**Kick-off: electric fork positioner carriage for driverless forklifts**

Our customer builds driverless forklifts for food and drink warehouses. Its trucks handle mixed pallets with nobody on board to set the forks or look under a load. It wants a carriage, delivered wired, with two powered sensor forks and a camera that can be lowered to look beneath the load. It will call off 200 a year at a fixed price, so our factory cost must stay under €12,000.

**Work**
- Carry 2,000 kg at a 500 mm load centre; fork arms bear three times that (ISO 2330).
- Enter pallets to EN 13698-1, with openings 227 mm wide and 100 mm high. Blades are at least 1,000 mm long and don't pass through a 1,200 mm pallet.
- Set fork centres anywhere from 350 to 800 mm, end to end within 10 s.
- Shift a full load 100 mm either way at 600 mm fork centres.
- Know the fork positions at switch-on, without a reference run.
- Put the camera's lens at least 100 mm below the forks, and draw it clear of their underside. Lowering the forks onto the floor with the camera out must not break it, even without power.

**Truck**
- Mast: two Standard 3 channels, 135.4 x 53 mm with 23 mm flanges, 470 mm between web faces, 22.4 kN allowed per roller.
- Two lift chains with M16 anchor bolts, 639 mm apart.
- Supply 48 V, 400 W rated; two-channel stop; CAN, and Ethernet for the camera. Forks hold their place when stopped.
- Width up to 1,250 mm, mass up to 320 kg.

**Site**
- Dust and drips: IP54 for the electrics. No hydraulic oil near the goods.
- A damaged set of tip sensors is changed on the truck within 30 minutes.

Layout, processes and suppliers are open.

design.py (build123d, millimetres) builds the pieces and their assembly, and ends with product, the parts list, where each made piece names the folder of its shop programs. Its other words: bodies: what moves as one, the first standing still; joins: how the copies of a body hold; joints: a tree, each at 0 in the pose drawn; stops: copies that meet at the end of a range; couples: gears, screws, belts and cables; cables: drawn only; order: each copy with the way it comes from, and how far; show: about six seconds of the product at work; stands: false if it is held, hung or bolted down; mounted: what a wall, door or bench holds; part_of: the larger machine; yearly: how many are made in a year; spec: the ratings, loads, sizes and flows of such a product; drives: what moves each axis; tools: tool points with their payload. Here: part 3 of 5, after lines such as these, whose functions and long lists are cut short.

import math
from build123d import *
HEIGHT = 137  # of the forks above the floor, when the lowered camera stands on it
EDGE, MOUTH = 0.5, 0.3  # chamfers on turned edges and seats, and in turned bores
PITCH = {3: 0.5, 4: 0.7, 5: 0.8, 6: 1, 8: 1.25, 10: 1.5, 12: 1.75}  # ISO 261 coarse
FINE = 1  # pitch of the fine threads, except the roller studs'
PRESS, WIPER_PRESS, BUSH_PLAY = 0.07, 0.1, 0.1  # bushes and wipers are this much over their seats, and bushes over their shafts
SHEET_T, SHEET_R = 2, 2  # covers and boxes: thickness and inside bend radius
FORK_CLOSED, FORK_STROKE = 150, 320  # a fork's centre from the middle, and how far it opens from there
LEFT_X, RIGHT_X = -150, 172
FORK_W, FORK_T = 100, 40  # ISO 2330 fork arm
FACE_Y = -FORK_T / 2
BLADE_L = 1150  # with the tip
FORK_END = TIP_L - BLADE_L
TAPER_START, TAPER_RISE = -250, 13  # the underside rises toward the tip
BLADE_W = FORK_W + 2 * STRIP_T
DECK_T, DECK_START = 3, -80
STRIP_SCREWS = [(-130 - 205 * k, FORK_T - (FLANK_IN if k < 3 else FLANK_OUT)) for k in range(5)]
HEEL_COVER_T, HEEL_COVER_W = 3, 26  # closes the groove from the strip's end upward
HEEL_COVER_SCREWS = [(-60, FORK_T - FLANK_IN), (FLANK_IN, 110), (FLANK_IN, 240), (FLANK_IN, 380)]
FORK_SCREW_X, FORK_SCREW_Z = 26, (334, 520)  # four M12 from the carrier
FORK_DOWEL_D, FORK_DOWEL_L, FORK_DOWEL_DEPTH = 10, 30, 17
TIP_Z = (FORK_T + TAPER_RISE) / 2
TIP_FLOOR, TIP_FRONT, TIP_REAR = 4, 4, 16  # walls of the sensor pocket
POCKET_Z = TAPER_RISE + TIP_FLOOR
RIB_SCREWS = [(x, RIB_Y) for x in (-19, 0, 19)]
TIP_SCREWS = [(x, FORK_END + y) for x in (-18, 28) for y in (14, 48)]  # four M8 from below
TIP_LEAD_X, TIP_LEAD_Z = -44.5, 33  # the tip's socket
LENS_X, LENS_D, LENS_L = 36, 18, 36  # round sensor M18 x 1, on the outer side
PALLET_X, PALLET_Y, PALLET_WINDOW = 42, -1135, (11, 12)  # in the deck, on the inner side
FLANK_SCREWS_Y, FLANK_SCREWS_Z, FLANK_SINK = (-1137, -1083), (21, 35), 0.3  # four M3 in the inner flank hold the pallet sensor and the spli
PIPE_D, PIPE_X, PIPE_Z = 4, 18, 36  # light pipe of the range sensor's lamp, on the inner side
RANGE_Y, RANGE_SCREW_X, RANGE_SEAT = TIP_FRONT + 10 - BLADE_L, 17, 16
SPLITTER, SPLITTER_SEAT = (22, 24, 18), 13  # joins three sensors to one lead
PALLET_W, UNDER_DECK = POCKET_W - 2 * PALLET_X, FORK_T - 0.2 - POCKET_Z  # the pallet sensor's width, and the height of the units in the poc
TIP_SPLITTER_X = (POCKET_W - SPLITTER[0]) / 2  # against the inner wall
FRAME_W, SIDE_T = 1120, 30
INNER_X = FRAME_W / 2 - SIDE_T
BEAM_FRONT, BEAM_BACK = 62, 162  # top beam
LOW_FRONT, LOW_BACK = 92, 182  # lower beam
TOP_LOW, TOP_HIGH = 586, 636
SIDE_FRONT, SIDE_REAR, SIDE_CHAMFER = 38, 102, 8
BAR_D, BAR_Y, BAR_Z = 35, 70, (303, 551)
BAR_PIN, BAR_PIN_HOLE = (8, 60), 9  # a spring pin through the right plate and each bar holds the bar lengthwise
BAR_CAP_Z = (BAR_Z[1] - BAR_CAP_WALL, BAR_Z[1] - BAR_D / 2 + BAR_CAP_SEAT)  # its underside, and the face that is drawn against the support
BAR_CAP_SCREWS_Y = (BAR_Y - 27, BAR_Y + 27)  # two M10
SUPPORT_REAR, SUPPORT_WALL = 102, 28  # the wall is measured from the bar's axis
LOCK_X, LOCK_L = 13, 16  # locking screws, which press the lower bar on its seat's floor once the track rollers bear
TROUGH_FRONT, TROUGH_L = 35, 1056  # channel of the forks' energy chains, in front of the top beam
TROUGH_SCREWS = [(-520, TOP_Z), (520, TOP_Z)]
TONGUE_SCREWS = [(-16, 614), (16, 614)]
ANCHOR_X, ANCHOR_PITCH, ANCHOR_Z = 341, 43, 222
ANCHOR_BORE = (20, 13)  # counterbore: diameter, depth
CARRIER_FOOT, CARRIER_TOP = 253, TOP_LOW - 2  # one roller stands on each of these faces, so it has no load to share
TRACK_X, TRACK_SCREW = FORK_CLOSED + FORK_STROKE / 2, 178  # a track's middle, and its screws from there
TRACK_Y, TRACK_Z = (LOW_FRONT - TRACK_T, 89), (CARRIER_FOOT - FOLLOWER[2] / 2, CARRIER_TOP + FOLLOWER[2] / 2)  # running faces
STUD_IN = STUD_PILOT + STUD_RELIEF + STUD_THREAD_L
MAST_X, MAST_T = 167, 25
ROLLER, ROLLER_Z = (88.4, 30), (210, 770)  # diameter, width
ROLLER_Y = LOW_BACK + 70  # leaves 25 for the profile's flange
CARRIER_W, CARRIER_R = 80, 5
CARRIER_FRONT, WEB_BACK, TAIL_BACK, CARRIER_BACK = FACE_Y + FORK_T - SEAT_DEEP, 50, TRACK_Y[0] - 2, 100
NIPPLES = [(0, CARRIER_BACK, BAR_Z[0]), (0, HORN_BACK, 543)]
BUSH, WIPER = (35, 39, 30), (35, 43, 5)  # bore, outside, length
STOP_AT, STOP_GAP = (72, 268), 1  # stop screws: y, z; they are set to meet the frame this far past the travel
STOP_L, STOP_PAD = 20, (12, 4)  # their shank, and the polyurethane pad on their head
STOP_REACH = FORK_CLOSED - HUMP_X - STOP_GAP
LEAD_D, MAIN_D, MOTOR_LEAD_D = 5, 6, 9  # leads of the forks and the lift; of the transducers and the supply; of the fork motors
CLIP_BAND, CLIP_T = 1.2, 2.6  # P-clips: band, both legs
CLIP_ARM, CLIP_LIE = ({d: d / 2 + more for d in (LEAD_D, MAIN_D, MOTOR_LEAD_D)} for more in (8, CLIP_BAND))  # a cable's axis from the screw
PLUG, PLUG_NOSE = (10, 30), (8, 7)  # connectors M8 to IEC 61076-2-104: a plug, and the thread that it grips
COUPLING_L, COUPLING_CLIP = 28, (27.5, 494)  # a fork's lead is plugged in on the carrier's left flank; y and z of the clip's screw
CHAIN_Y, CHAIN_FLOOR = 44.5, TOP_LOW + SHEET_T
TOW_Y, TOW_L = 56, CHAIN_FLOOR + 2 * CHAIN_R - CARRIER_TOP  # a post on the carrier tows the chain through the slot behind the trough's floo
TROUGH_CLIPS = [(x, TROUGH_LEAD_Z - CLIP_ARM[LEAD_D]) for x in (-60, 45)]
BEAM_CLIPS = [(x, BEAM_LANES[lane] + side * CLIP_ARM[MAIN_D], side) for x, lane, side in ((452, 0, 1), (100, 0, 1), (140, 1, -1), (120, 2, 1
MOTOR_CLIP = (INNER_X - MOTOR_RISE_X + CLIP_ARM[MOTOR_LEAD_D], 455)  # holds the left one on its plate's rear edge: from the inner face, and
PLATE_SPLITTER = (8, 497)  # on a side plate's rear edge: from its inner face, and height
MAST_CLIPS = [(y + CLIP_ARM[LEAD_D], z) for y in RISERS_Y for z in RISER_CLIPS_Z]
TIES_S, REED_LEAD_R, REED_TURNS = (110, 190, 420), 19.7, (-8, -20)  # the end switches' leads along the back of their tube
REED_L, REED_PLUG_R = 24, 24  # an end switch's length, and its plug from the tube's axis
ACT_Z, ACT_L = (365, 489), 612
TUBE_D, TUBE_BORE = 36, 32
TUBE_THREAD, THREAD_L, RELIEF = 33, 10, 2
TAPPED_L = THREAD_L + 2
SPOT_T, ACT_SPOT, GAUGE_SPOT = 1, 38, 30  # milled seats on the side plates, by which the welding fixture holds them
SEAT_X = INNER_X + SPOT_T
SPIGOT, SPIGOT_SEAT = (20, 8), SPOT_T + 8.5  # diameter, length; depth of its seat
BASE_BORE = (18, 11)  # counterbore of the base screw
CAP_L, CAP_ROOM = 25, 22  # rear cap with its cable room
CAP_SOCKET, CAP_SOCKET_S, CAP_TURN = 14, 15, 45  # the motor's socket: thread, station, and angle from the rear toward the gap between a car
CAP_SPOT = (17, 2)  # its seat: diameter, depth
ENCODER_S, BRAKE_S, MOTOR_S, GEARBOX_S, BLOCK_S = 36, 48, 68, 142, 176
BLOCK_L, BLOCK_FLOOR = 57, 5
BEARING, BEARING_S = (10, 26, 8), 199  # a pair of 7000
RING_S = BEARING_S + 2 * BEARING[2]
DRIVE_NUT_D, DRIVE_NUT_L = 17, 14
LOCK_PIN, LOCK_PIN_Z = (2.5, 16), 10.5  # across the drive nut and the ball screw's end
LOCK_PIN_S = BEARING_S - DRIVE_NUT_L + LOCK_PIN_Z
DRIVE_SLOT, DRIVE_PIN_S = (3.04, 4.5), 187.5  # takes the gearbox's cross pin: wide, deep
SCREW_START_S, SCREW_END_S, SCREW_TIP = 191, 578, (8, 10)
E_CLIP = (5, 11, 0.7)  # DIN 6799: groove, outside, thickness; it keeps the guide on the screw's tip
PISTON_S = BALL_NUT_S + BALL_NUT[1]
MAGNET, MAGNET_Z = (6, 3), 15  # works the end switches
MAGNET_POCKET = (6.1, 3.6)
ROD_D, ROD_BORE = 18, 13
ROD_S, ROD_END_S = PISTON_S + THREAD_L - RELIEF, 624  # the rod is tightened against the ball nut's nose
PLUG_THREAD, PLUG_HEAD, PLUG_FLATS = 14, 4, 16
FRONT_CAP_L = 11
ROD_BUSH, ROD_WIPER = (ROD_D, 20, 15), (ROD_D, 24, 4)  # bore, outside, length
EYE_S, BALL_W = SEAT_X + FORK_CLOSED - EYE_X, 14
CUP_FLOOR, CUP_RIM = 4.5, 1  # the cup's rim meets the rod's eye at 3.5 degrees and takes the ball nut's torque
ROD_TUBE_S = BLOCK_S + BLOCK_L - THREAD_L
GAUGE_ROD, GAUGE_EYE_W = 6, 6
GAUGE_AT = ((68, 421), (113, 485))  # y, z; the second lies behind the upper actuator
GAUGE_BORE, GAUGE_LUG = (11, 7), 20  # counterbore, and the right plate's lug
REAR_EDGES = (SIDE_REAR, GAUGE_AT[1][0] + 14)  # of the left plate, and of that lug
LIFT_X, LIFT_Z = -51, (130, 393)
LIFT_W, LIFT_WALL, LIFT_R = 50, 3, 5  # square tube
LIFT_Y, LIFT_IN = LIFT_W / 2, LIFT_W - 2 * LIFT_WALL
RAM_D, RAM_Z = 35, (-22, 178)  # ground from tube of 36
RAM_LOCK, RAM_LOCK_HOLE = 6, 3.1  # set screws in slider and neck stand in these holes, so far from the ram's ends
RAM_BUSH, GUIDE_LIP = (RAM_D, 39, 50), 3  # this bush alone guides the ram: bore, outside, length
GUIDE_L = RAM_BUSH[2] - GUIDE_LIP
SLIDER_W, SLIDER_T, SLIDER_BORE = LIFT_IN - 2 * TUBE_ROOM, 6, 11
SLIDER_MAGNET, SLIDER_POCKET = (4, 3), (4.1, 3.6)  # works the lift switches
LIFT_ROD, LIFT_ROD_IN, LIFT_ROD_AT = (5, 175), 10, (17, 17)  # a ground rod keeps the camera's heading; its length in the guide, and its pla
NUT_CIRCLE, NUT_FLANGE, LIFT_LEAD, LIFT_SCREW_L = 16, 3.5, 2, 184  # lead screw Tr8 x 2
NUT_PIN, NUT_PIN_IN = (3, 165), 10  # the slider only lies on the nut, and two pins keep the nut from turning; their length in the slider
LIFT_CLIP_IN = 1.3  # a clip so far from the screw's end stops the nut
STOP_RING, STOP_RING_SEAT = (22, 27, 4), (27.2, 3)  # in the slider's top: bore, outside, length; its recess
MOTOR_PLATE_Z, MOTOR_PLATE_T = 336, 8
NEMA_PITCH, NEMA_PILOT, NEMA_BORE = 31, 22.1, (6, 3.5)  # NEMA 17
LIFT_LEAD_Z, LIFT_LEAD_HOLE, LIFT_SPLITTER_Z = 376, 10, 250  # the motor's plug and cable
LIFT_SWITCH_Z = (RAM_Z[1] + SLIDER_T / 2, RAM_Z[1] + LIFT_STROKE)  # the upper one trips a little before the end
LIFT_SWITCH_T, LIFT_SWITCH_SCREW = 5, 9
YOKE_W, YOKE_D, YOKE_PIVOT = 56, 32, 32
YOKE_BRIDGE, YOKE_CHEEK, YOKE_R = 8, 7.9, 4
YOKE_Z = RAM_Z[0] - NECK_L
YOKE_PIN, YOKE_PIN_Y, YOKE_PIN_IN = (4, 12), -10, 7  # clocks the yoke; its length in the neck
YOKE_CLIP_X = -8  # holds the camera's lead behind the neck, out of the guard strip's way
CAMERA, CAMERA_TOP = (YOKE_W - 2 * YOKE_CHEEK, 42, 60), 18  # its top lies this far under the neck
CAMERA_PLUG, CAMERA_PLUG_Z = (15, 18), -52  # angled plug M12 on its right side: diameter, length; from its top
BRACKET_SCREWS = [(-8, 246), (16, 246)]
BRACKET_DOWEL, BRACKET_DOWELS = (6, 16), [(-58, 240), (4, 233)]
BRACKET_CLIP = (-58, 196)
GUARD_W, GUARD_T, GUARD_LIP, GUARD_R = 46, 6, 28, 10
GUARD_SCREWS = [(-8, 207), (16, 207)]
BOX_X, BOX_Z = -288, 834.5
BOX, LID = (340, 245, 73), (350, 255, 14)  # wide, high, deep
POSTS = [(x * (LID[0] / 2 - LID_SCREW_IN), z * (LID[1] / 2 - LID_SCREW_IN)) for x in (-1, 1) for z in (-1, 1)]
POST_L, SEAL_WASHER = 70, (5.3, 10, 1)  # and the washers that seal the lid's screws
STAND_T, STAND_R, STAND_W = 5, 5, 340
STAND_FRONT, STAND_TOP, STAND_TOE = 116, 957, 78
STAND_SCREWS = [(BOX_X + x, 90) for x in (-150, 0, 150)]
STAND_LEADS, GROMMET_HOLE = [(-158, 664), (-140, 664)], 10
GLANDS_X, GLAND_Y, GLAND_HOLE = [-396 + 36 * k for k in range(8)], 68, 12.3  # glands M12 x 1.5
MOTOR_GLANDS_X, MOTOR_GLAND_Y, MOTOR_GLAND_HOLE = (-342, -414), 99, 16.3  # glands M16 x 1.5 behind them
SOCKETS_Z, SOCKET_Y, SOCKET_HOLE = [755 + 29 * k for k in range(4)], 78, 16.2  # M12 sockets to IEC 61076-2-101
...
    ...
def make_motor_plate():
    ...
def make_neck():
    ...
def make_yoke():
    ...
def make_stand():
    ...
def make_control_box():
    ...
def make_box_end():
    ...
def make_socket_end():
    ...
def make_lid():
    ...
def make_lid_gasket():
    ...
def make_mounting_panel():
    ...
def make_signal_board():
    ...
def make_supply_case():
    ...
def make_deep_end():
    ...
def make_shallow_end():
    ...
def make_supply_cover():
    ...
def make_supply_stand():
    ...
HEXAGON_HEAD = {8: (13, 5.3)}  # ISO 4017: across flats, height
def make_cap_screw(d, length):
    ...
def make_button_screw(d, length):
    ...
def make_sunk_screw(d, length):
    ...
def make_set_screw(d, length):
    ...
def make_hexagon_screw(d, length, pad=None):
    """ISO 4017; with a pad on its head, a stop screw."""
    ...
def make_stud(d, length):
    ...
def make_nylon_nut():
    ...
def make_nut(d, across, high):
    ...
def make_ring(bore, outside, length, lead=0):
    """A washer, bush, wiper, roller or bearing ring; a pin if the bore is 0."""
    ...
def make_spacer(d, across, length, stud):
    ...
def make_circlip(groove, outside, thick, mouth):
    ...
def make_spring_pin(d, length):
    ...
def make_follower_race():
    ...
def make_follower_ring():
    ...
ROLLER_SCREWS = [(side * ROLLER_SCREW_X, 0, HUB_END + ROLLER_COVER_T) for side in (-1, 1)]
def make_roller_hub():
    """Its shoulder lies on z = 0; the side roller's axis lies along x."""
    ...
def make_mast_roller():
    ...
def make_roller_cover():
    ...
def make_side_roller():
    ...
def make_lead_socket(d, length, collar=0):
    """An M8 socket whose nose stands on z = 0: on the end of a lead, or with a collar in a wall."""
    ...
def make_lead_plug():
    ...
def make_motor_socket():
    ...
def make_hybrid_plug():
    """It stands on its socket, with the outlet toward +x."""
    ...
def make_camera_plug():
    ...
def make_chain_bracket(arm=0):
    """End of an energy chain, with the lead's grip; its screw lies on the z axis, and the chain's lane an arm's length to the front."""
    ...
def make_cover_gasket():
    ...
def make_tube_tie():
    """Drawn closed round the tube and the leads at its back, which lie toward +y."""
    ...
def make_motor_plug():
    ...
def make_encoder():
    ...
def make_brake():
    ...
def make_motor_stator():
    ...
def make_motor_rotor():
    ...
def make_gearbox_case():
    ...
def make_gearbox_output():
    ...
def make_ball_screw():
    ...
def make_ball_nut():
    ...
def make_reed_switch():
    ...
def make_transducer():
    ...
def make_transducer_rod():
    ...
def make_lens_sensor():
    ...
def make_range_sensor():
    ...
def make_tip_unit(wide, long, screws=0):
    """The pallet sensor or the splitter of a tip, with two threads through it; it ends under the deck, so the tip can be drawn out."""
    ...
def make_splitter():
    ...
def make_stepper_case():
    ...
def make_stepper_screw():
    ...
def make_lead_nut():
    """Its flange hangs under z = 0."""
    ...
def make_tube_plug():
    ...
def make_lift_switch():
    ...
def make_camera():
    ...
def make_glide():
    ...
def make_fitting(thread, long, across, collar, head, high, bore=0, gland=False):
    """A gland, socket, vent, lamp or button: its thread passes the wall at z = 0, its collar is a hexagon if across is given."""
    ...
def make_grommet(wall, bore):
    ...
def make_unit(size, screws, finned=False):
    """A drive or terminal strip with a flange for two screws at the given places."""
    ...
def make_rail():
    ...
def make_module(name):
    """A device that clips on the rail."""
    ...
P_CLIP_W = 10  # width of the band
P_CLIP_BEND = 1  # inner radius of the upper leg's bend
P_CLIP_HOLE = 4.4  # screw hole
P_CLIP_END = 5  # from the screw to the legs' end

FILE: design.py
def make_p_clip(d):
    """For a cable of diameter d, which runs along y; the screw lies on the z axis, and the loop toward +x."""
    r, b = d / 2 + CLIP_BAND / 2, P_CLIP_BEND + CLIP_BAND / 2  # to the middle of the band: the loop, the upper leg's bend
    arm, low, high = CLIP_ARM[d], CLIP_BAND / 2, CLIP_T - CLIP_BAND / 2
    fall = math.asin((CLIP_LIE[d] - high - b) / (r + b))
    knee, deg = arm - (r + b) * math.cos(fall), math.degrees(fall)
    with BuildPart() as band:
        with BuildLine(Plane.XZ) as path:
            Line((-P_CLIP_END, low), (arm, low))
            CenterArc((arm, CLIP_LIE[d]), r, -90, 270 + deg)
            CenterArc((knee, high + b), b, deg, -90 - deg)
            Line((knee, high), (-P_CLIP_END, high))
        with BuildSketch(Plane.YZ.offset(-P_CLIP_END)):
            with Locations((0, low)):
                Rectangle(P_CLIP_W, CLIP_BAND)
        sweep(path=path.line)
        Hole(P_CLIP_HOLE / 2)
        fillet(band.edges().filter_by(Axis.Z).group_by(Axis.X)[0], 0.4 * P_CLIP_W)  # the legs' rounded ends
    return band.part


GREASE_NIPPLE_D = 6  # thread, major diameter
GREASE_NIPPLE_DEEP = 5.5  # length of the thread
GREASE_NIPPLE_AF = 7  # hexagon, across flats
GREASE_NIPPLE_BODY = 3  # height of the hexagon
GREASE_NIPPLE_ANGLE = 0  # the head's lean from the thread's axis
GREASE_NIPPLE_Z = 3  # height at which the head's axis leaves the thread's
GREASE_NIPPLE_OUT = 0  # along the head's axis to its foot
GREASE_NIPPLE_HEAD = 6.5  # diameter of the head's bead, which the coupler grips


def make_grease_nipple_nipple():
    lean = math.radians(GREASE_NIPPLE_ANGLE)
    along = (math.sin(lean), 0, math.cos(lean))
    with BuildPart() as nipple:
        Cylinder(GREASE_NIPPLE_D / 2, GREASE_NIPPLE_DEEP, align=(Align.CENTER, Align.CENTER, Align.MAX))
        chamfer(nipple.edges().group_by(Axis.Z)[0], 0.6)
        with BuildSketch():
            RegularPolygon(GREASE_NIPPLE_AF / 2, 6, major_radius=False, rotation=30)  # a flat faces +x
        extrude(amount=GREASE_NIPPLE_BODY)
        with BuildSketch(Plane(origin=(0, 0, GREASE_NIPPLE_Z), x_dir=(along[2], 0, -along[0]), z_dir=(0, -1, 0))):  # half the head
            f = GREASE_NIPPLE_OUT
            Polygon((0, 0), (3, 0), (3, f), (2.45, f + 1.4), (2.45, f + 2.8), (GREASE_NIPPLE_HEAD / 2, f + 3.8), (GREASE_NIPPLE_HEAD / 2, f + 4.9), (1.6, f + 7.5), (0, f + 7.5), align=None)
        revolve(axis=Axis((0, 0, GREASE_NIPPLE_Z), along))
        with Locations(Plane(origin=(0, 0, GREASE_NIPPLE_Z), x_dir=(along[2], 0, -along[0]), z_dir=along).offset(GREASE_NIPPLE_OUT + 7.5)):
            Cylinder(1, 1, mode=Mode.SUBTRACT)
            with Locations((0, 0, -0.9)):
                Sphere(0.9)  # the ball that closes it
        with Locations((0, 0, -GREASE_NIPPLE_DEEP)):
            Cylinder(1.25, GREASE_NIPPLE_DEEP + GREASE_NIPPLE_Z, align=(Align.CENTER, Align.CENTER, Align.MIN), mode=Mode.SUBTRACT)
    return nipple.part


ROD_END_D = 10  # bore in the ball (H7)
ROD_END_TH = 10  # thread
ROD_END_PITCH = 1.5  # thread pitch
ROD_END_B = 14  # ball width
ROD_END_C = 10.5  # eye width
ROD_END_HEAD = 28  # eye diameter
ROD_END_BALL = 19.05  # ball diameter
ROD_END_H = 48  # ball's centre to the end of the stud
ROD_END_TL = 29  # thread length


def make_rod_end_body():
    with BuildPart() as body:
        with Locations(Location((0, 0, 0), (90, 0, 0))):
            Cylinder(ROD_END_HEAD / 2, ROD_END_C)
        fillet(body.edges().filter_by(GeomType.CIRCLE), ROD_END_C * 0.15)
        with BuildSketch(Plane.XZ):  # half of the neck and stud, turned about z
            with BuildLine():
                Polyline((0, -ROD_END_BALL / 4 - ROD_END_HEAD / 4), (ROD_END_TH * 0.58, -ROD_END_BALL / 4 - ROD_END_HEAD / 4), (ROD_END_TH * 0.56, -ROD_END_HEAD / 2 - ROD_END_PITCH), (ROD_END_TH / 2, ROD_END_TL - ROD_END_H), (ROD_END_TH / 2, ROD_END_PITCH - ROD_END_H), (ROD_END_TH / 2 - ROD_END_PITCH * 0.7, -ROD_END_H), (0, -ROD_END_H), close=True)
            make_face()
        revolve(axis=Axis.Z)
        with Locations(Location((0, ROD_END_C / 2, 0), (90, 0, 0)), Location((0, -ROD_END_C / 2, 0), (90, 0, 0))):
            Cylinder(ROD_END_BALL * 0.35 + ROD_END_HEAD * 0.15, ROD_END_C * 0.1, mode=Mode.SUBTRACT)  # the race lies a little below the eye's faces
        Sphere(ROD_END_BALL / 2 + 0.03, mode=Mode.SUBTRACT)
    return body.part


def make_rod_end_ball():
    with BuildPart() as ball:
        Sphere(ROD_END_BALL / 2)
        Box(ROD_END_BALL, ROD_END_B, ROD_END_BALL, mode=Mode.INTERSECT)
        with Locations(Location((0, 0, 0), (90, 0, 0))):
            Cylinder(ROD_END_D / 2, ROD_END_B, mode=Mode.SUBTRACT)
    return ball.part


PANEL_PUSH_BUTTON_BARREL = 19  # barrel thread, major diameter
PANEL_PUSH_BUTTON_HEAD = 22  # head diameter
PANEL_PUSH_BUTTON_HEAD_H = 2  # head height
PANEL_PUSH_BUTTON_BUTTON = 14.5  # button diameter
PANEL_PUSH_BUTTON_RAISE = 0.3  # how far the button stands above the head
PANEL_PUSH_BUTTON_TRAVEL = 2.5  # button travel
PANEL_PUSH_BUTTON_THREAD_L = 16  # threaded length behind the panel's front
PANEL_PUSH_BUTTON_DEPTH = 30  # depth behind the panel's front, without the tabs
PANEL_PUSH_BUTTON_TABS = [[-4.75, 0], [0, 0], [4.75, 0]]  # tabs' places, x and y
PANEL_PUSH_BUTTON_TAB_L = 7  # tab length
PANEL_PUSH_BUTTON_NUT = 22  # nut across flats
PANEL_PUSH_BUTTON_PANEL = 2  # panel thickness for which the nut is drawn
PANEL_PUSH_BUTTON_RING = []  # diameter of the light ring, on lit sizes


def make_panel_push_button_body():
    with BuildPart() as body:
        with Locations((0, 0, PANEL_PUSH_BUTTON_HEAD_H / 2)):
            Cylinder(PANEL_PUSH_BUTTON_HEAD / 2, PANEL_PUSH_BUTTON_HEAD_H)
        chamfer(body.edges().sort_by(Axis.Z)[-1], 0.8)
        with Locations((0, 0, -PANEL_PUSH_BUTTON_THREAD_L / 2)):
            Cylinder(PANEL_PUSH_BUTTON_BARREL / 2, PANEL_PUSH_BUTTON_THREAD_L)
        with Locations((0, 0, -PANEL_PUSH_BUTTON_DEPTH / 2)):
            Cylinder(PANEL_PUSH_BUTTON_BARREL / 2 - 1, PANEL_PUSH_BUTTON_DEPTH)  # plastic switch block
        with Locations(*[(x, y, -PANEL_PUSH_BUTTON_DEPTH - PANEL_PUSH_BUTTON_TAB_L / 2) for x, y in PANEL_PUSH_BUTTON_TABS]):
            Box(0.5, 2.2 if PANEL_PUSH_BUTTON_BARREL < 14 else 2.8, PANEL_PUSH_BUTTON_TAB_L)
        with Locations(*[Location((x, y, -PANEL_PUSH_BUTTON_DEPTH - PANEL_PUSH_BUTTON_TAB_L + 2), (0, 90, 0)) for x, y in PANEL_PUSH_BUTTON_TABS]):
            Cylinder(0.6, 1, mode=Mode.SUBTRACT)
        for ring in PANEL_PUSH_BUTTON_RING:  # light ring round the button
            with Locations((0, 0, PANEL_PUSH_BUTTON_HEAD_H)):
                Cylinder(ring / 2, 0.5, mode=Mode.SUBTRACT)
        with Locations((0, 0, PANEL_PUSH_BUTTON_HEAD_H - 2.6 - PANEL_PUSH_BUTTON_TRAVEL)):
            Cylinder(PANEL_PUSH_BUTTON_BUTTON / 2 + 0.1, 9, align=(Align.CENTER, Align.CENTER, Align.MIN), mode=Mode.SUBTRACT)
    return body.part


def make_panel_push_button_button():
    with BuildPart() as button:
        with Locations((0, 0, PANEL_PUSH_BUTTON_HEAD_H - 2.5)):
            Cylinder(PANEL_PUSH_BUTTON_BUTTON / 2, 2.5 + PANEL_PUSH_BUTTON_RAISE, align=(Align.CENTER, Align.CENTER, Align.MIN))
        fillet(button.edges().sort_by(Axis.Z)[-1], 0.25)
    return button.part


def make_panel_push_button_nut():
    with BuildPart() as nut:
        with BuildSketch(Plane.XY.offset(-PANEL_PUSH_BUTTON_PANEL)):
            RegularPolygon(PANEL_PUSH_BUTTON_NUT / 2, 6, major_radius=False)
            Circle(PANEL_PUSH_BUTTON_BARREL / 2 + 0.04, mode=Mode.SUBTRACT)
        extrude(amount=-3)
    return nut.part


# ---------------------------------------------------------------- places; of a pair, the first belongs to the left fork

def spot(x, y, z):
    return (x, y, z + HEIGHT)


def at(x, y, z, way=UP, x_dir=None):
    return Plane(spot(x, y, z), x_dir=x_dir, z_dir=way).location if x_dir else facing(spot(x, y, z), way)


def radial(angle):
    """The way out from an actuator's axis, at an angle up from the rear."""
    return (0, math.cos(math.radians(angle)), math.sin(math.radians(angle)))


def on_actuator(k, s, radius, angle, across=0):
    """A point beside actuator k, at a station and an angle."""
    out = Vector(radial(angle)) * radius + Vector(radial(angle - 90 * HANDS[k])) * across
    return (-HANDS[k] * (SEAT_X - s), BAR_Y + out.Y, ACT_Z[1 - k] + out.Z)


FRAME = at(0, 0, 0)
FORKS_X = (LEFT_X, RIGHT_X)
FORKS, CARRIERS = ([at(x, y, 0) for x in FORKS_X] for y in (FACE_Y, 0))
HANDS = (-1, 1)
OPEN = [abs(x) - FORK_CLOSED for x in FORKS_X]
ACTS = [at(SEAT_X, BAR_Y, ACT_Z[1], LEFT, UP), at(-SEAT_X, BAR_Y, ACT_Z[0], RIGHT, DOWN)]
RODS = [act * Pos(0, 0, out) for act, out in zip(ACTS, OPEN)]
CAPS, CAP_TURNS = [act * Rot(0, 0, CAP_TURN) for act in ACTS], [hand * CAP_TURN for hand in HANDS]
MOTOR_SOCKETS = [at(*on_actuator(k, CAP_SOCKET_S, TUBE_D / 2 - CAP_SPOT[1], CAP_TURNS[k]), radial(CAP_TURNS[k]), way) for k, way in enumerate((RIGHT, LEFT))]
GAUGES = [at(SEAT_X, *GAUGE_AT[1], LEFT, REAR), at(-SEAT_X, *GAUGE_AT[0], RIGHT, UP)]
GAUGE_EYES = [(x + post, y, z) for x, (post, _), (y, z) in zip(FORKS_X, GAUGE_POSTS[::-1], GAUGE_AT[::-1])]
POST_LENGTHS = [y - GAUGE_EYE_W / 2 - WEB_BACK for _, y, _ in GAUGE_EYES]
REED_S = [PISTON_S + MAGNET_Z + travel for travel in (0, FORK_STROKE)]
HUBS = [at(way[0] * (MAST_X + MAST_T), ROLLER_Y, z, way) for way in (LEFT, RIGHT) for z in ROLLER_Z]
LOWER_TRACKS, UPPER_TRACKS = ([at(side * TRACK_X, y, z, way) for side in HANDS] for y, z, way in zip(TRACK_Y, TRACK_Z, (FRONT, REAR)))
FOLLOWERS = [carrier * facing(seat, way) for carrier in CARRIERS for seat, way in zip(FOLLOWER_SEATS, (DOWN, UP))]
LOCKS = [at(x, BAR_Y, BAR_Z[0]) for x in (-LOCK_X, LOCK_X)] + [at(0, BAR_Y, BAR_Z[0], FRONT)]
LIFT = at(LIFT_X, LIFT_Y, 0)
LIFT_LEFT, SLIDER_TOP = LIFT_X - LIFT_W / 2, RAM_Z[1] + SLIDER_T
FLANKS = [carrier * facing((0, *STOP_AT), way) for carrier in CARRIERS for way in (LEFT, RIGHT)]
TOW_POSTS = [at(x, TOW_Y, CARRIER_TOP) for x in FORKS_X]
CHAIN_ENDS = [at(x, y, CHAIN_FLOOR) for x, y in CHAIN_STUDS]
TIP_SOCKETS = [fork * facing((TIP_LEAD_X, FORK_END + 3, TIP_LEAD_Z), REAR) for fork in FORKS]

COUPLING_AT = (-CARRIER_W / 2 - CLIP_LIE[MOTOR_LEAD_D], COUPLING_CLIP[0] + CLIP_ARM[MOTOR_LEAD_D], COUPLING_CLIP[1] - COUPLING_L / 2)
COUPLINGS = [carrier * facing(COUPLING_AT, DOWN) for carrier in CARRIERS]
LEAD_PLUGS = [*[place for pair in zip(TIP_SOCKETS, COUPLINGS) for place in pair], *[act * facing((0, REED_PLUG_R, s - REED_L / 2), DOWN) for act in ACTS for s in REED_S]]
SPLITTERS = [at(LIFT_LEFT, LIFT_Y, LIFT_SPLITTER_Z, LEFT), *[at(side * (INNER_X + PLATE_SPLITTER[0]), y, PLATE_SPLITTER[1], REAR) for side, y in zip(HANDS, REAR_EDGES)]]
WIDE_CLIPS = [*[at(x - CARRIER_W / 2, *COUPLING_CLIP, LEFT, REAR) for x in FORKS_X], at(MOTOR_CLIP[0] - INNER_X, SIDE_REAR, MOTOR_CLIP[1], REAR, LEFT),
              *[at(x, y, TOP_HIGH, UP, FRONT) for x, y in TOP_CLIPS[len(BEAM_CLIPS):]]]
LEAD_CLIPS = [*[at(x, BEAM_FRONT, z, FRONT, UP) for x, z in TROUGH_CLIPS], at(BRACKET_CLIP[0], BEAM_FRONT, BRACKET_CLIP[1], REAR, LEFT),
              at(LIFT_X + YOKE_CLIP_X, LIFT_Y + YOKE_D / 2, YOKE_Z - YOKE_BRIDGE / 2, REAR, UP), *[at(-MAST_X, y, z, RIGHT, FRONT) for y, z in MAST_CLIPS]]
MAIN_CLIPS = [at(x, y, TOP_HIGH, UP, (0, -side, 0)) for x, y, side in BEAM_CLIPS]
TIES = [act * Rot(0, 0, hand * sum(REED_TURNS) / 2) for act, hand in zip(ACTS, HANDS)]
PANEL_BACK, BOARD_BACK = PANEL_FRONT + PANEL_T, PANEL_FRONT + PANEL_T - BOARD_STANDOFF[1]
LID_INSIDE = PANEL_FRONT - POST_L
LID_SCREWS = [at(BOX_X + x, LID_INSIDE - SHEET_T, BOX_Z + z, FRONT) for x, z in POSTS]
BOX_LOW, BOX_HIGH, BOX_RIGHT = BOX_Z - BOX[1] / 2, BOX_Z + BOX[1] / 2, BOX_X + BOX[0] / 2
CASE_LOW, CASE_HIGH, CASE_FLOOR = CASE_Z - CASE[1] / 2, CASE_Z + CASE[1] / 2, CASE_BACK - SHEET_T
COVER_SCREWS = [at(x, CASE_FRONT - SHEET_T, z, FRONT) for x, z in CASE_POSTS]
GLANDS, MOTOR_GLANDS = ([at(x, y, BOX_LOW, DOWN) for x in places] for places, y in ((GLANDS_X, GLAND_Y), (MOTOR_GLANDS_X, MOTOR_GLAND_Y)))
SOCKETS = [at(BOX_RIGHT, SOCKET_Y, z, RIGHT) for z in SOCKETS_Z]
VENT, LAMP = at(BOX_RIGHT, SOCKET_Y, VENT_Z, RIGHT), at(LAMP_X, LAMP_Y, BOX_HIGH)
INLETS = [at(x, INLET_Y, CASE_HIGH) for x in INLETS_X]
JOGS = [at(x, CASE_FRONT - SHEET_T, z, FRONT) for x, z in BUTTONS]
BEHIND_WALL = facing((0, 0, -SHEET_T), DOWN)


def on_forks(points, way=UP):
    return [fork * facing(point, way) for fork in FORKS for point in points]


def on_carriers(points, way=UP):
    return [carrier * facing(point, way) for carrier in CARRIERS for point in points]


def along(places, *stations):
    return [place * Pos(0, 0, s) for place in places for s in stations]


def each(places, piece):
    return [place * piece for place in places]


if __name__ == "__main__":
    half_fork, half_carrier = FORK_W / 2, CARRIER_W / 2
    cap_m3x8, cap_m8x20, button_m4x8, button_m5x10, sunk_m4x10 = make_cap_screw(3, 8), make_cap_screw(8, 20), make_button_screw(4, 8), make_button_screw(5, 10), make_sunk_screw(4, 10)
    thin_m8, e_clip, stud, nylon_nut = make_nut(8, 13, 4), make_circlip(*E_CLIP, 4.1), make_stud(*PANEL_STUD), make_nylon_nut()
    assembly = Compound(children=[
        FRAME * make_top_beam(),  # Top beam-1
        FRAME * make_lower_beam(),  # Lower beam-1
        at(-INNER_X, 0, 0) * make_left_plate(),  # Left plate-1
        at(INNER_X, 0, 0) * make_right_plate(),  # Right plate-1
        FRAME * make_top_support(),  # Top support-1
        FRAME * make_centre_block(),  # Centre block-1
        FRAME * make_lower_support(),  # Lower support-1
        *each([at(x, 0, 0) for x in (-MAST_X - MAST_T, MAST_X)], make_mast_plate()),  # Mast plate
        *each(HUBS, make_roller_hub()),  # Roller hub
        *each(HUBS, make_mast_roller()),  # Mast roller
        *each(HUBS, make_roller_cover()),  # Roller cover
        *each(HUBS, make_side_roller()),  # Side roller
        *each([hub * Pos(place) for hub in HUBS for place in ROLLER_SCREWS], make_sunk_screw(6, 16)),  # Roller screw
        *each(LOWER_TRACKS, make_lower_track()),  # Lower track
        *each([at(x, TRACK_Y[0], TRACK_Z[0], FRONT) for x in TRACK_SCREWS_X], make_sunk_screw(5, 16)),  # Lower track screw
        *each(UPPER_TRACKS, make_upper_track()),  # Upper track
        *each([at(x, BEAM_FRONT, TRACK_Z[1], FRONT) for x in TRACK_SCREWS_X], make_sunk_screw(5, 25)),  # Upper track screw
        *each([at(-ANCHOR_X, LOW_BACK, ANCHOR_Z, DOWN, LEFT), at(ANCHOR_X, LOW_BACK, ANCHOR_Z)], make_chain_anchor()),  # Chain anchor
        *each([at(x, LOW_FRONT + ANCHOR_BORE[1], ANCHOR_Z, FRONT) for x in ANCHOR_SCREWS_X], make_cap_screw(12, 100)),  # Anchor screw
        *each([at(-FRAME_W / 2, BAR_Y, z, RIGHT) for z in BAR_Z], make_guide_bar()),  # Guide bar
        *each([at(INNER_X + SIDE_T / 2, BAR_Y + BAR_PIN[1] / 2, z, REAR) for z in BAR_Z], make_spring_pin(*BAR_PIN)),  # Bar pin
        *each(along(LOCKS, BAR_D / 2 + LOCK_L), make_hexagon_screw(8, LOCK_L)),  # Locking screw
        *each(along(LOCKS, SUPPORT_WALL), thin_m8),  # Locking nut
        FRAME * make_bar_cap(),  # Bar cap-1
        *each([at(0, y, BAR_CAP_Z[0], DOWN) for y in BAR_CAP_SCREWS_Y], make_cap_screw(10, 60)),  # Cap screw
        FRAME * make_trough_cover(),  # Trough cover-1
        *each([at(x, BEAM_FRONT, z, FRONT) for x, z in TROUGH_SCREWS], make_spacer(5, 8, BEAM_FRONT - TROUGH_FRONT - SHEET_T, 8)),  # Trough post
        *each([at(x, TROUGH_FRONT, z, FRONT) for x, z in TROUGH_SCREWS + TONGUE_SCREWS], button_m5x10),  # Trough screw
        *each(along(CHAIN_ENDS, -SHEET_T), stud),  # Chain stud
        *each(CHAIN_ENDS, make_chain_bracket()),  # Fixed bracket
        *each(along(CHAIN_ENDS, FLANGE_T), nylon_nut),  # Chain nut
        *each(WIDE_CLIPS, make_p_clip(MOTOR_LEAD_D)),  # Wide clip
        *each(LEAD_CLIPS, make_p_clip(LEAD_D)),  # Cable clip
        *each(MAIN_CLIPS, make_p_clip(MAIN_D)),  # Beam clip
        *each(along(WIDE_CLIPS + LEAD_CLIPS + MAIN_CLIPS, CLIP_T), button_m4x8),  # Clip screw

        *each(FORKS, make_fork()),  # Fork
        *each(on_forks([(-half_fork, 0, 0)]), make_left_strip()),  # Left strip
        *each(on_forks([(half_fork, 0, 0)]), make_right_strip()),  # Right strip
        *each([fork * facing((way[0] * BLADE_W / 2, y, z), way) for fork in FORKS for way in (LEFT, RIGHT) for y, z in STRIP_SCREWS], make_sunk_screw(4, 12)),  # Strip screw
        *each(on_forks([(-half_fork, 0, 0)]), make_heel_cover()),  # Heel cover
        *each(on_forks([(-half_fork - HEEL_COVER_T, y, z) for y, z in HEEL_COVER_SCREWS], LEFT), make_sunk_screw(3, 8)),  # Heel screw
        at(LEFT_X, FACE_Y, FORK_T) * make_left_deck(),  # Left deck-1
        at(RIGHT_X, FACE_Y, FORK_T) * make_right_deck(),  # Right deck-1
        *each(on_forks([(x, y, FORK_T + DECK_T) for x, y in RIB_SCREWS]), sunk_m4x10),  # Deck screw
        FORKS[0] * make_left_tip(),  # Left tip-1
        FORKS[1] * make_right_tip(),  # Right tip-1
        *each(on_forks([(x, y, TAPER_RISE) for x, y in TIP_SCREWS], DOWN), make_sunk_screw(8, 25)),  # Tip screw
        *each(TIP_SOCKETS, make_lead_socket(PLUG_NOSE[0], 10, 3)),  # Tip socket
        *each(LEAD_PLUGS, make_lead_plug()),  # Lead plug
        *each([fork * facing((hand * LENS_X, -BLADE_L, TIP_Z), FRONT) for fork, hand in zip(FORKS, HANDS)], make_lens_sensor()),  # Tip sensor
        *each(on_forks([(0, RANGE_Y, POCKET_Z)]), make_range_sensor()),  # Range sensor
        *each(on_forks([(x, y, POCKET_Z + RANGE_SEAT) for x, y in RANGE_SCREWS]), make_cap_screw(3, 20)),  # Range screw
        *each([fork * Pos(-hand * PALLET_X, PALLET_Y, POCKET_Z) for fork, hand in zip(FORKS, HANDS)], make_tip_unit(PALLET_W, PALLET_WINDOW[1], FLANK_SCREWS_Y[0] - PALLET_Y)),  # Pallet sensor
        *each([fork * Pos(-hand * TIP_SPLITTER_X, FLANK_SCREWS_Y[1], POCKET_Z) for fork, hand in zip(FORKS, HANDS)], make_tip_unit(*SPLITTER[:2])),  # Tip splitter
        *each([fork * facing(place, (-hand, 0, 0)) for fork, hand in zip(FORKS, HANDS) for place in tip_flank_screws(hand)], make_sunk_screw(3, 12)),  # Flank screw
        *each([fork * facing((-hand * PIPE_X, -BLADE_L, PIPE_Z), REAR) for fork, hand in zip(FORKS, HANDS)], make_ring(0, PIPE_D - 0.1, TIP_FRONT, 0.3)),  # Light pipe
        *each(SPLITTERS, make_splitter()),  # Splitter
        *each(along(SPLITTERS[:1], SPLITTER_SEAT), make_cap_screw(3, 16)),  # Splitter screw
        *each(along(SPLITTERS[1:], SPLITTER_SEAT), make_cap_screw(3, 20)),  # Plate screw

        *each(CARRIERS, make_carrier()),  # Carrier
        *each([carrier * facing((way[0] * (half_carrier - WIPER[2] - BUSH[2]), BAR_Y, z), way) for carrier in CARRIERS for way in (LEFT, RIGHT) for z in BAR_Z], make_ring(BAR_D + BUSH_PLAY, BUSH[1] + PRESS, BUSH[2], 0.5)),  # Bar bush
        *each([carrier * facing((way[0] * (half_carrier - WIPER[2]), BAR_Y, z), way) for carrier in CARRIERS for way in (LEFT, RIGHT) for z in BAR_Z], make_ring(WIPER[0], WIPER[1] + WIPER_PRESS, WIPER[2], 0.5)),  # Bar wiper
        *each(along(FOLLOWERS, -STUD_IN), make_roller_stud()),  # Roller stud
        *each(FOLLOWERS, make_follower_race()),  # Roller race
        *each(FOLLOWERS, make_follower_ring()),  # Track roller
        *each(along(FLANKS, STOP_REACH - STOP_PAD[1] - HEXAGON_HEAD[8][1]), make_hexagon_screw(8, STOP_L, STOP_PAD)),  # Stop screw
        *each(along(FLANKS, half_carrier), thin_m8),  # Stop nut
        *each(on_carriers(NIPPLES, REAR), make_grease_nipple_nipple()),  # Grease nipple
        *each(TOW_POSTS, make_spacer(4, 7, TOW_L, 8)),  # Tow post
        *each(along(TOW_POSTS, TOW_L), make_chain_bracket(TOW_Y - CHAIN_Y)),  # Moving bracket
        *each(along(TOW_POSTS, TOW_L + FLANGE_T), make_button_screw(4, 10)),  # Tow screw
        *each(COUPLINGS, make_lead_socket(MOTOR_LEAD_D, COUPLING_L)),  # Lead coupling
        *each(on_carriers([(0, CARRIER_FRONT - FORK_DOWEL_L / 2, z) for z in FORK_SCREW_Z], REAR), make_ring(0, FORK_DOWEL_D, FORK_DOWEL_L, 1)),  # Fork dowel
        *each(on_carriers([(x, CARRIER_BACK, z) for x in (-FORK_SCREW_X, FORK_SCREW_X) for z in FORK_SCREW_Z], REAR), make_cap_screw(12, 100)),  # Fork screw

        *each(along(CAPS, -SPIGOT[1]), make_rear_cap()),  # Rear cap
        *each(MOTOR_SOCKETS, make_motor_socket()),  # Motor socket
        *each(MOTOR_SOCKETS, make_hybrid_plug()),  # Hybrid plug
        *each([act * facing((0, 0, BASE_BORE[1] + SPOT_T - SIDE_T), DOWN) for act in ACTS], make_cap_screw(10, 25)),  # Base screw
        *each(along(ACTS, CAP_L), make_motor_tube()),  # Motor tube
        *each(ACTS, make_encoder()),  # Encoder
        *each(ACTS, make_brake()),  # Brake
        *each(ACTS, make_motor_stator()),  # Motor stator
        *each(ACTS, make_motor_rotor()),  # Motor rotor
        *each(ACTS, make_gearbox_case()),  # Gearbox case
        *each(ACTS, make_gearbox_output()),  # Gearbox output
        *each([act * facing((-5, 0, DRIVE_PIN_S), RIGHT) for act in ACTS], make_ring(0, 3, 10, 0.3)),  # Drive pin
        *each(along(ACTS, BLOCK_S), make_bearing_block()),  # Bearing block
        *each([act * Pos(x, y, BLOCK_S + BLOCK_FLOOR) for act in ACTS for x, y in GEARBOX_SCREWS], make_cap_screw(3, 10)),  # Gearbox screw
        *each(along(ACTS, BEARING_S - DRIVE_NUT_L), make_drive_nut()),  # Drive nut
        *each([act * facing((0, LOCK_PIN[1] / 2, LOCK_PIN_S), REAR) for act in ACTS], make_spring_pin(*LOCK_PIN)),  # Lock pin
        *each(along(ACTS, BEARING_S, BEARING_S + BEARING[2]), make_ring(BEARING[0], 17.9, BEARING[2])),  # Inner ring
        *each(along(ACTS, BEARING_S, BEARING_S + BEARING[2]), make_ring(18, *BEARING[1:], 0.3)),  # Outer ring
        *each(along(ACTS, RING_S), make_ring_nut()),  # Ring nut
        *each(ACTS, make_ball_screw()),  # Ball screw
        *each(along(ACTS, SCREW_END_S), make_screw_guide()),  # Screw guide
        *each(along(ACTS, SCREW_END_S + SCREW_TIP[1]), e_clip),  # Guide clip
        *each(RODS, make_ball_nut()),  # Ball nut
        *each(along(RODS, PISTON_S), make_piston()),  # Piston
        *each([rod * facing((0, PISTON[0][0][0] / 2 - MAGNET_POCKET[1], PISTON_S + MAGNET_Z), REAR) for rod in RODS], make_ring(0, *MAGNET, 0.2)),  # Piston magnet
        *each(along(RODS, ROD_S), make_rod()),  # Rod
        *each(along(RODS, ROD_END_S - THREAD_L), make_rod_plug()),  # Rod plug
        *each(along(RODS, ROD_END_S + PLUG_HEAD), make_nut(10, 16, 5)),  # Rod nut
        *each(along(RODS, EYE_S), make_rod_end_body()),  # Rod end
        *each(along(RODS, EYE_S), make_rod_end_ball()),  # Rod end ball
        *each([rod * facing((0, WEB_BACK - BAR_Y, EYE_S), REAR) for rod in RODS], make_eye_spacer()),  # Eye spacer
        *each([rod * facing((0, BALL_W / 2 - CUP_RIM, EYE_S), REAR) for rod in RODS], make_eye_cup()),  # Eye cup
        *each([rod * facing((0, BALL_W / 2 + CUP_FLOOR, EYE_S), REAR) for rod in RODS], make_cap_screw(10, 45)),  # Eye screw
        *each(along(ACTS, ROD_TUBE_S), make_rod_tube()),  # Rod tube
        *each(along(ACTS, *REED_S), make_reed_switch()),  # End switch
        *each(along(TIES, *TIES_S), make_tube_tie()),  # Cable tie
        *each(along(ACTS, ACT_L - FRONT_CAP_L - THREAD_L), make_front_cap()),  # Front cap
        *each(along(ACTS, ACT_L - ROD_WIPER[2] - ROD_BUSH[2]), make_ring(ROD_D + BUSH_PLAY, ROD_BUSH[1] + PRESS, ROD_BUSH[2], 0.3)),  # Rod bush
        *each(along(ACTS, ACT_L - ROD_WIPER[2]), make_ring(ROD_WIPER[0], ROD_WIPER[1] + WIPER_PRESS, ROD_WIPER[2], 0.3)),  # Rod wiper
        *each(GAUGES, make_transducer()),  # Transducer
        *each([gauge * facing((0, 0, GAUGE_BORE[1] + SPOT_T - SIDE_T), DOWN) for gauge in GAUGES], make_cap_screw(6, 35)),  # Transducer screw
        *each([at(*eye, way, UP) for eye, way in zip(GAUGE_EYES, (LEFT, RIGHT))], make_transducer_rod()),  # Transducer rod
        at(GAUGE_EYES[0][0], WEB_BACK, GAUGE_EYES[0][2], REAR) * make_spacer(5, 8, POST_LENGTHS[0], 10),  # Long post-1
        at(GAUGE_EYES[1][0], WEB_BACK, GAUGE_EYES[1][2], REAR) * make_spacer(5, 8, POST_LENGTHS[1], 10),  # Short post-1
        *each([at(x, y + GAUGE_EYE_W / 2, z, REAR) for x, y, z in GAUGE_EYES], make_cap_screw(5, 12)),  # Post screw

        at(0, LIFT_W, 0) * make_lift_bracket(),  # Lift bracket-1
        *each([at(x, BEAM_FRONT - BRACKET_DOWEL[1] / 2, z, REAR) for x, z in BRACKET_DOWELS], make_ring(0, *BRACKET_DOWEL, 0.6)),  # Bracket dowel
        *each([at(x, LIFT_W, z, FRONT) for x, z in BRACKET_SCREWS], make_cap_screw(8, 25)),  # Bracket screw
        at(0, LIFT_W, 0) * make_guard_strip(),  # Guard strip-1
        *each([at(x, LIFT_W - GUARD_T, z, FRONT) for x, z in GUARD_SCREWS], make_cap_screw(6, 16)),  # Guard screw
        LIFT * Pos(0, 0, LIFT_Z[0]) * make_lift_housing(),  # Lift housing-1
        LIFT * Pos(0, 0, LIFT_Z[1]) * make_tube_plug(),  # Tube plug-1
        LIFT * Pos(0, 0, LIFT_Z[0]) * make_ram_guide(),  # Ram guide-1
        LIFT * Pos(0, 0, LIFT_Z[0] - GUIDE_LIP) * make_ring(RAM_D + BUSH_PLAY, RAM_BUSH[1] + PRESS, RAM_BUSH[2], 0.5),  # Ram bush-1
        LIFT * Pos(*LIFT_ROD_AT, LIFT_Z[0] + GUIDE_L - LIFT_ROD_IN) * make_ring(0, *LIFT_ROD, 0.4),  # Lift rod-1
        *each([at(LIFT_LEFT, LIFT_Y + y, LIFT_Z[0] + z, LEFT) for y, z in housing_screws()], make_button_screw(4, 10)),  # Housing screw
        LIFT * Pos(0, 0, MOTOR_PLATE_Z) * make_motor_plate(),  # Motor plate-1
        *each([LIFT * facing((x, y, MOTOR_PLATE_Z + NEMA_BORE[1]), DOWN) for x, y in NEMA_SCREWS], cap_m3x8),  # Stepper screw
        LIFT * Pos(0, 0, MOTOR_PLATE_Z + MOTOR_PLATE_T) * make_stepper_case(),  # Stepper stator-1
        LIFT * Pos(0, 0, MOTOR_PLATE_Z + MOTOR_PLATE_T) * make_stepper_screw(),  # Lead screw-1
        LIFT * Pos(0, 0, MOTOR_PLATE_Z + MOTOR_PLATE_T - LIFT_SCREW_L + LIFT_CLIP_IN) * Rot(0, 0, 90) * e_clip,  # Lift clip-1
        LIFT * Pos(0, 0, RAM_Z[1] - THREAD_L) * make_lead_nut(),  # Lead nut-1
        *each([LIFT * Pos(x, y, RAM_Z[1] - THREAD_L + NUT_PIN_IN - NUT_PIN[1]) for x, y in NUT_PINS], make_ring(0, *NUT_PIN, 0.3)),  # Nut pin
        LIFT * Pos(0, 0, SLIDER_TOP - STOP_RING_SEAT[1]) * make_ring(*STOP_RING, 0.5),  # Stop ring-1
        LIFT * Pos(0, 0, RAM_Z[1] - THREAD_L) * make_ram_slider(),  # Ram slider-1
        LIFT * facing((SLIDER_POCKET[1] - SLIDER_W / 2, 0, LIFT_SWITCH_Z[0]), LEFT) * make_ring(0, *SLIDER_MAGNET, 0.2),  # Slider magnet-1
        LIFT * Pos(0, 0, RAM_Z[0]) * make_ram(),  # Ram-1
        *each([LIFT * facing((0, RAM_D / 2 - MOUTH, z), REAR) for z in (RAM_Z[1] - RAM_LOCK, RAM_Z[0] + RAM_LOCK)], make_set_screw(3, 8)),  # Ram screw
        LIFT * Pos(0, 0, YOKE_Z) * make_neck(),  # Neck-1
        LIFT * Pos(0, YOKE_PIN_Y, YOKE_Z + YOKE_PIN_IN - YOKE_PIN[1]) * make_ring(0, *YOKE_PIN, 0.4),  # Yoke pin-1
        LIFT * Pos(0, 0, YOKE_Z) * make_yoke(),  # Yoke-1
        LIFT * facing((0, 0, YOKE_Z - YOKE_BRIDGE), DOWN) * cap_m8x20,  # Yoke screw-1
        LIFT * Pos(0, 0, YOKE_Z - CAMERA_TOP) * make_camera(),  # Camera-1
        LIFT * Pos(0, 0, YOKE_Z - CAMERA_TOP - CAMERA[2]) * make_glide(),  # Glide-1
        LIFT * facing((CAMERA[0] / 2, 0, YOKE_Z - CAMERA_TOP + CAMERA_PLUG_Z), RIGHT) * make_camera_plug(),  # Camera plug-1
        *each([LIFT * facing((way[0] * YOKE_W / 2, 0, YOKE_Z - YOKE_PIVOT), way) for way in (LEFT, RIGHT)], make_ring(6.4, 18, 1.6)),  # Camera washer
        *each([LIFT * facing((way[0] * (YOKE_W / 2 + 1.6), 0, YOKE_Z - YOKE_PIVOT), way) for way in (LEFT, RIGHT)], make_cap_screw(6, 20)),  # Camera screw
        *each([at(LIFT_LEFT, LIFT_Y, z, LEFT) for z in LIFT_SWITCH_Z], make_lift_switch()),  # Lift switch
        at(LIFT_LEFT, LIFT_Y, LIFT_LEAD_Z, LEFT) * make_motor_plug(),  # Motor plug-1
        *each([at(LIFT_LEFT - LIFT_SWITCH_T, LIFT_Y + y, z, LEFT) for z in LIFT_SWITCH_Z for y in (-LIFT_SWITCH_SCREW, LIFT_SWITCH_SCREW)], cap_m3x8),  # Switch screw

        FRAME * make_stand(),  # Stand-1
        *each([at(x, y, TOP_HIGH + STAND_T) for x, y in STAND_SCREWS], make_cap_screw(8, 16)),  # Stand screw
        *each([at(x, STAND_FRONT, z, FRONT) for x, z in STAND_LEADS], make_grommet(STAND_T, 6.8)),  # Stand grommet
        at(BOX_X, STAND_FRONT, BOX_Z, FRONT) * make_control_box(),  # Control box-1
        at(BOX_X - BOX[0] / 2, STAND_FRONT, BOX_Z, FRONT) * make_box_end(),  # Box end-1
        at(BOX_RIGHT - SHEET_T, STAND_FRONT, BOX_Z, FRONT) * make_socket_end(),  # Socket end-1
        at(BOX_X, STAND_FRONT - SHEET_T, BOX_Z, FRONT) * make_mounting_panel(),  # Mounting panel-1
        *each([at(BOX_X + x, PANEL_FRONT, BOX_Z + z, FRONT) for x, z in POSTS], make_spacer(5, 8, POST_L, 10)),  # Box post
        at(BOX_X, LID_INSIDE - SHEET_T, BOX_Z, REAR) * make_lid(),  # Lid-1

        at(BOX_X, LID_INSIDE, BOX_Z, REAR) * make_lid_gasket(),  # Lid gasket-1
        *each(LID_SCREWS + COVER_SCREWS, make_ring(*SEAL_WASHER)),  # Sealing washer
        *each(along(LID_SCREWS, SEAL_WASHER[2]), button_m5x10),  # Lid screw
        *each(GLANDS, make_fitting(12, 6, 14, 4.6, 13.6, 19, 6.5, gland=True)),  # Gland
        *each([place * BEHIND_WALL for place in (*GLANDS, VENT)], make_nut(12, 15, 2.8)),  # Gland nut
        *each(MOTOR_GLANDS, make_fitting(16, 6, 18, 5, 17.5, 21, MOTOR_LEAD_D, gland=True)),  # Motor gland
        *each([place * BEHIND_WALL for place in MOTOR_GLANDS], make_nut(16, 19, 3)),  # Motor gland nut
        VENT * make_fitting(12, 6, 17, 3, 16.5, VENT_L),  # Vent-1
        *each(SOCKETS, make_fitting(16, 15, 18, 3, 15, SOCKET_L, 12)),  # Socket
        *each(along(SOCKETS, SOCKET_L), make_fitting(12, 8, 0, 0, 14, SOCKET_CAP_L)),  # Socket cap
        *each([place * BEHIND_WALL for place in SOCKETS], make_nut(16, 19, 3)),  # Socket nut
        LAMP * make_fitting(22, 18, 0, 0, 38, 34),  # Lamp-1
        LAMP * BEHIND_WALL * make_nut(22, 27, 4),  # Lamp nut-1
        *each([at(x, PANEL_FRONT, DRIVE_Z, FRONT) for x in DRIVES_X[:2]], make_unit(DRIVE, [(0, DRIVE_SCREW), (0, -DRIVE_SCREW)], True)),  # Servo drive
        at(DRIVES_X[2], PANEL_FRONT, DRIVE_Z, FRONT) * make_unit(DRIVE, [(0, DRIVE_SCREW), (0, -DRIVE_SCREW)], True),  # Stepper drive-1
        at(STRIP_AT[0], PANEL_FRONT, STRIP_AT[1], FRONT) * make_unit(STRIP, [(STRIP_SCREW, 0), (-STRIP_SCREW, 0)]),  # Terminal strip-1
        *each([at(x, PANEL_BACK, z, FRONT) for x, z in PANEL_STUDS], stud),  # Panel stud
        *each([at(x, PANEL_FRONT - FLANGE_T, z, FRONT) for x, z in PANEL_STUDS], nylon_nut),  # Stud nut
        *each([at(x, PANEL_BACK, z, FRONT) for x, z in BOARD_POSTS], make_ring(3, *BOARD_STANDOFF)),  # Board post
        at(BOARD_AT[0], BOARD_BACK, BOARD_AT[1], FRONT) * make_signal_board(),  # Signal board-1
        *each([at(x, BOARD_BACK - BOARD[2], z, FRONT) for x, z in BOARD_POSTS], make_cap_screw(3, 6)),  # Board screw

        FRAME * make_supply_stand(),  # Supply stand-1
        *each([at(x, y, TOP_HIGH + STAND_T) for x, y in CASE_STAND_SCREWS], make_cap_screw(8, 16)),  # Supply screw
        at(CASE_X, CASE_BACK, CASE_Z, FRONT) * make_supply_case(),  # Supply case-1
        at(CASE_X - CASE[0] / 2, CASE_BACK, CASE_Z, FRONT) * make_deep_end(),  # Deep end-1
        at(CASE_X + CASE[0] / 2 - SHEET_T, CASE_BACK, CASE_Z, FRONT) * make_shallow_end(),  # Shallow end-1
        *each([at(x, CASE_FLOOR, z, FRONT) for x, z in CASE_POSTS], make_spacer(5, 8, POST_L, 8)),  # Case post
        at(CASE_X, CASE_FRONT, CASE_Z, FRONT) * make_supply_cover(),  # Supply cover-1
        at(CASE_X, CASE_FRONT, CASE_Z, FRONT) * make_cover_gasket(),  # Cover gasket-1
        *each(along(COVER_SCREWS, SEAL_WASHER[2]), button_m5x10),  # Cover screw
        *each([at(x, y, CASE_LOW, DOWN) for x, y in CASE_LEADS], make_grommet(SHEET_T, MAIN_D - 0.5)),  # Case grommet
        INLETS[0] * make_fitting(25, 14, 0, 0, 38, 12),  # Power inlet-1
        INLETS[1] * make_fitting(25, 14, 0, 0, 38, 12),  # Stop inlet-1
        *each([place * BEHIND_WALL for place in INLETS], make_nut(25, 30, 4)),  # Inlet nut
        *each(JOGS, make_panel_push_button_body()),  # Jog button
        *each(JOGS, make_panel_push_button_button()),  # Button cap
        *each(JOGS, make_panel_push_button_nut()),  # Button nut
        at(RAIL_X, CASE_FLOOR, RAIL_Z, FRONT) * make_rail(),  # Rail-1
        *each([at(x, CASE_FLOOR - 1, RAIL_Z, FRONT) for x in RAIL_SCREWS_X], button_m4x8),  # Rail screw
        at(MODULES["converter"][0], CASE_FLOOR, RAIL_Z, FRONT) * make_module("converter"),  # Converter-1
        at(MODULES["terminals"][0], CASE_FLOOR, RAIL_Z, FRONT) * make_module("terminals"),  # Terminals-1
        at(MODULES["fuses"][0], CASE_FLOOR, RAIL_Z, FRONT) * make_module("fuses"),  # Fuse holder-1
        *each([at(MODULES[name][0], CASE_FLOOR, RAIL_Z, FRONT) for name in ("first", "second")], make_module("first")),  # Contactor
        at(MODULES["limiter"][0], CASE_FLOOR, RAIL_Z, FRONT) * make_module("limiter"),  # Inrush limiter-1
    ])


# ---------------------------------------------------------------- product

def thread(male, d, pitch, start, end):
    start, end = [p if isinstance(p, tuple) else (0, 0, p) for p in (start, end)]
    return {"male": male, "d": d, "pitch": pitch, "from": start, "to": end}


def made(name, material, finish, *threads):
    return {name: {"folder": name.lower().replace(" ", "_"), "material": material, "finish": finish, **({"threads": threads} if threads else {})}}


def bought(name, what, material=None, finish=None, grams=None, *threads, **more):
    words = {"material": material, "finish": finish, "grams": grams, "threads": threads}
    return {name: {"bought": what, **{key: value for key, value in words.items() if value}, **more}}


def spacer(name, d, length, stud, grams):
    return bought(name, f"hexagon standoff M{d} x {length:g}, male and female", "steel", "zinc steel", grams, thread(True, d, PITCH[d], -stud, 0), thread(False, d, PITCH[d], length - min(2 * d + 1, length - 2), length))


def fitting(name, what, material, finish, grams, d, pitch, long):
    return bought(name, what, material, finish, grams, thread(True, d, pitch, -long, 0))


def panel_nut(name, d, pitch, high, grams):
    return bought(name, f"panel lock nut M{d} x {pitch}", "brass", "nickel", grams, thread(False, d, pitch, 0, high))


def tapped_ends(d, length):
    return thread(False, d, FINE, 0, TAPPED_L), thread(False, d, FINE, length - TAPPED_L, length)


def flank_threads(wide, y=0):
    return [thread(False, 3, PITCH[3], (-wide / 2, y, z - POCKET_Z), (wide / 2, y, z - POCKET_Z)) for z in FLANK_SCREWS_Z]


def copies(name, *numbers):
    return [f"{name}-{n}" for n in numbers]


def share(name, k, count=1):
    """The copies of a piece that belong to fork k, which has count of them."""
    return copies(name, *range(k * count + 1, (k + 1) * count + 1))


def put(names, way=None, travel=40):
    step = {"put": [names] if isinstance(names, str) else names}
    return {**step, "path": way} if isinstance(way, list) else {**step, "from": way, "travel": travel} if way else step


def group(name, steps, way, travel=40):
    return [{"group": name, "steps": steps}, put("@" + name, way, travel)]


BLACK, GREY, BRIGHT, DARK = "#1c1d1f paint", "#a5a9a7 paint", "stainless steel", "blackened steel"
S355, S235, DC01, STAINLESS, TURNING, ACETAL, ALUMINIUM = "structural steel S355", "mild steel S235", "steel DC01", "stainless steel 304", "free-cutting steel 11SMnPb30", "acetal (POM)", "aluminium 6061-T6"
TEMPERED, WEAR_STEEL, BRONZE, BOX_SHEET = "alloy steel 42CrMo4", "wear steel 450 HB", "phosphor bronze", "aluminium 5052-H32"
TRACK_ROLLER = "yoke type track roller bearing NUTR 2562, 25 x 62 x 25, crowned, 54 kN static"
COMBINED = "combined mast roller bearing 88.4 x 30 with its cover and a side roller set by an eccentric, 68 kN radial, 23 kN axial"
GEAR_MOTOR = "brushless motor 30 mm, 48 V, 150 W, with planetary gearbox 14:1, spring brake 24 V 0.2 N m and encoder"
BALL_SCREW = "ball screw 12 x 4 with cylindrical nut, nose M20 x 1, 8.8 kN"
THRUST_BEARING = "angular contact ball bearing 7000, 10 x 26 x 8"
STEPPER = "lead screw stepper motor NEMA 17 x 40, 1.7 A, Tr8 x 2, 184 long, with encoder"
GAUGE = "absolute linear position transducer, rod type, 25 x 600, 24 V, 0 to 10 V"
ROD_END, JOG_BUTTON = "rod end M10, male, right-hand, bore 10, 14 kN", "panel push button 19 mm, momentary, flush, 5 A"
SIDES = ("left", "right")
NECK_END = THREAD_L - RELIEF

pieces = {
    **made("Top beam", S355, BLACK), **made("Lower beam", S355, BLACK), **made("Left plate", S355, BLACK), **made("Right plate", S355, BLACK),
    **made("Top support", S355, BLACK), **made("Bar cap", S355, BLACK), **made("Centre block", S355, BLACK), **made("Lower support", S355, BLACK),
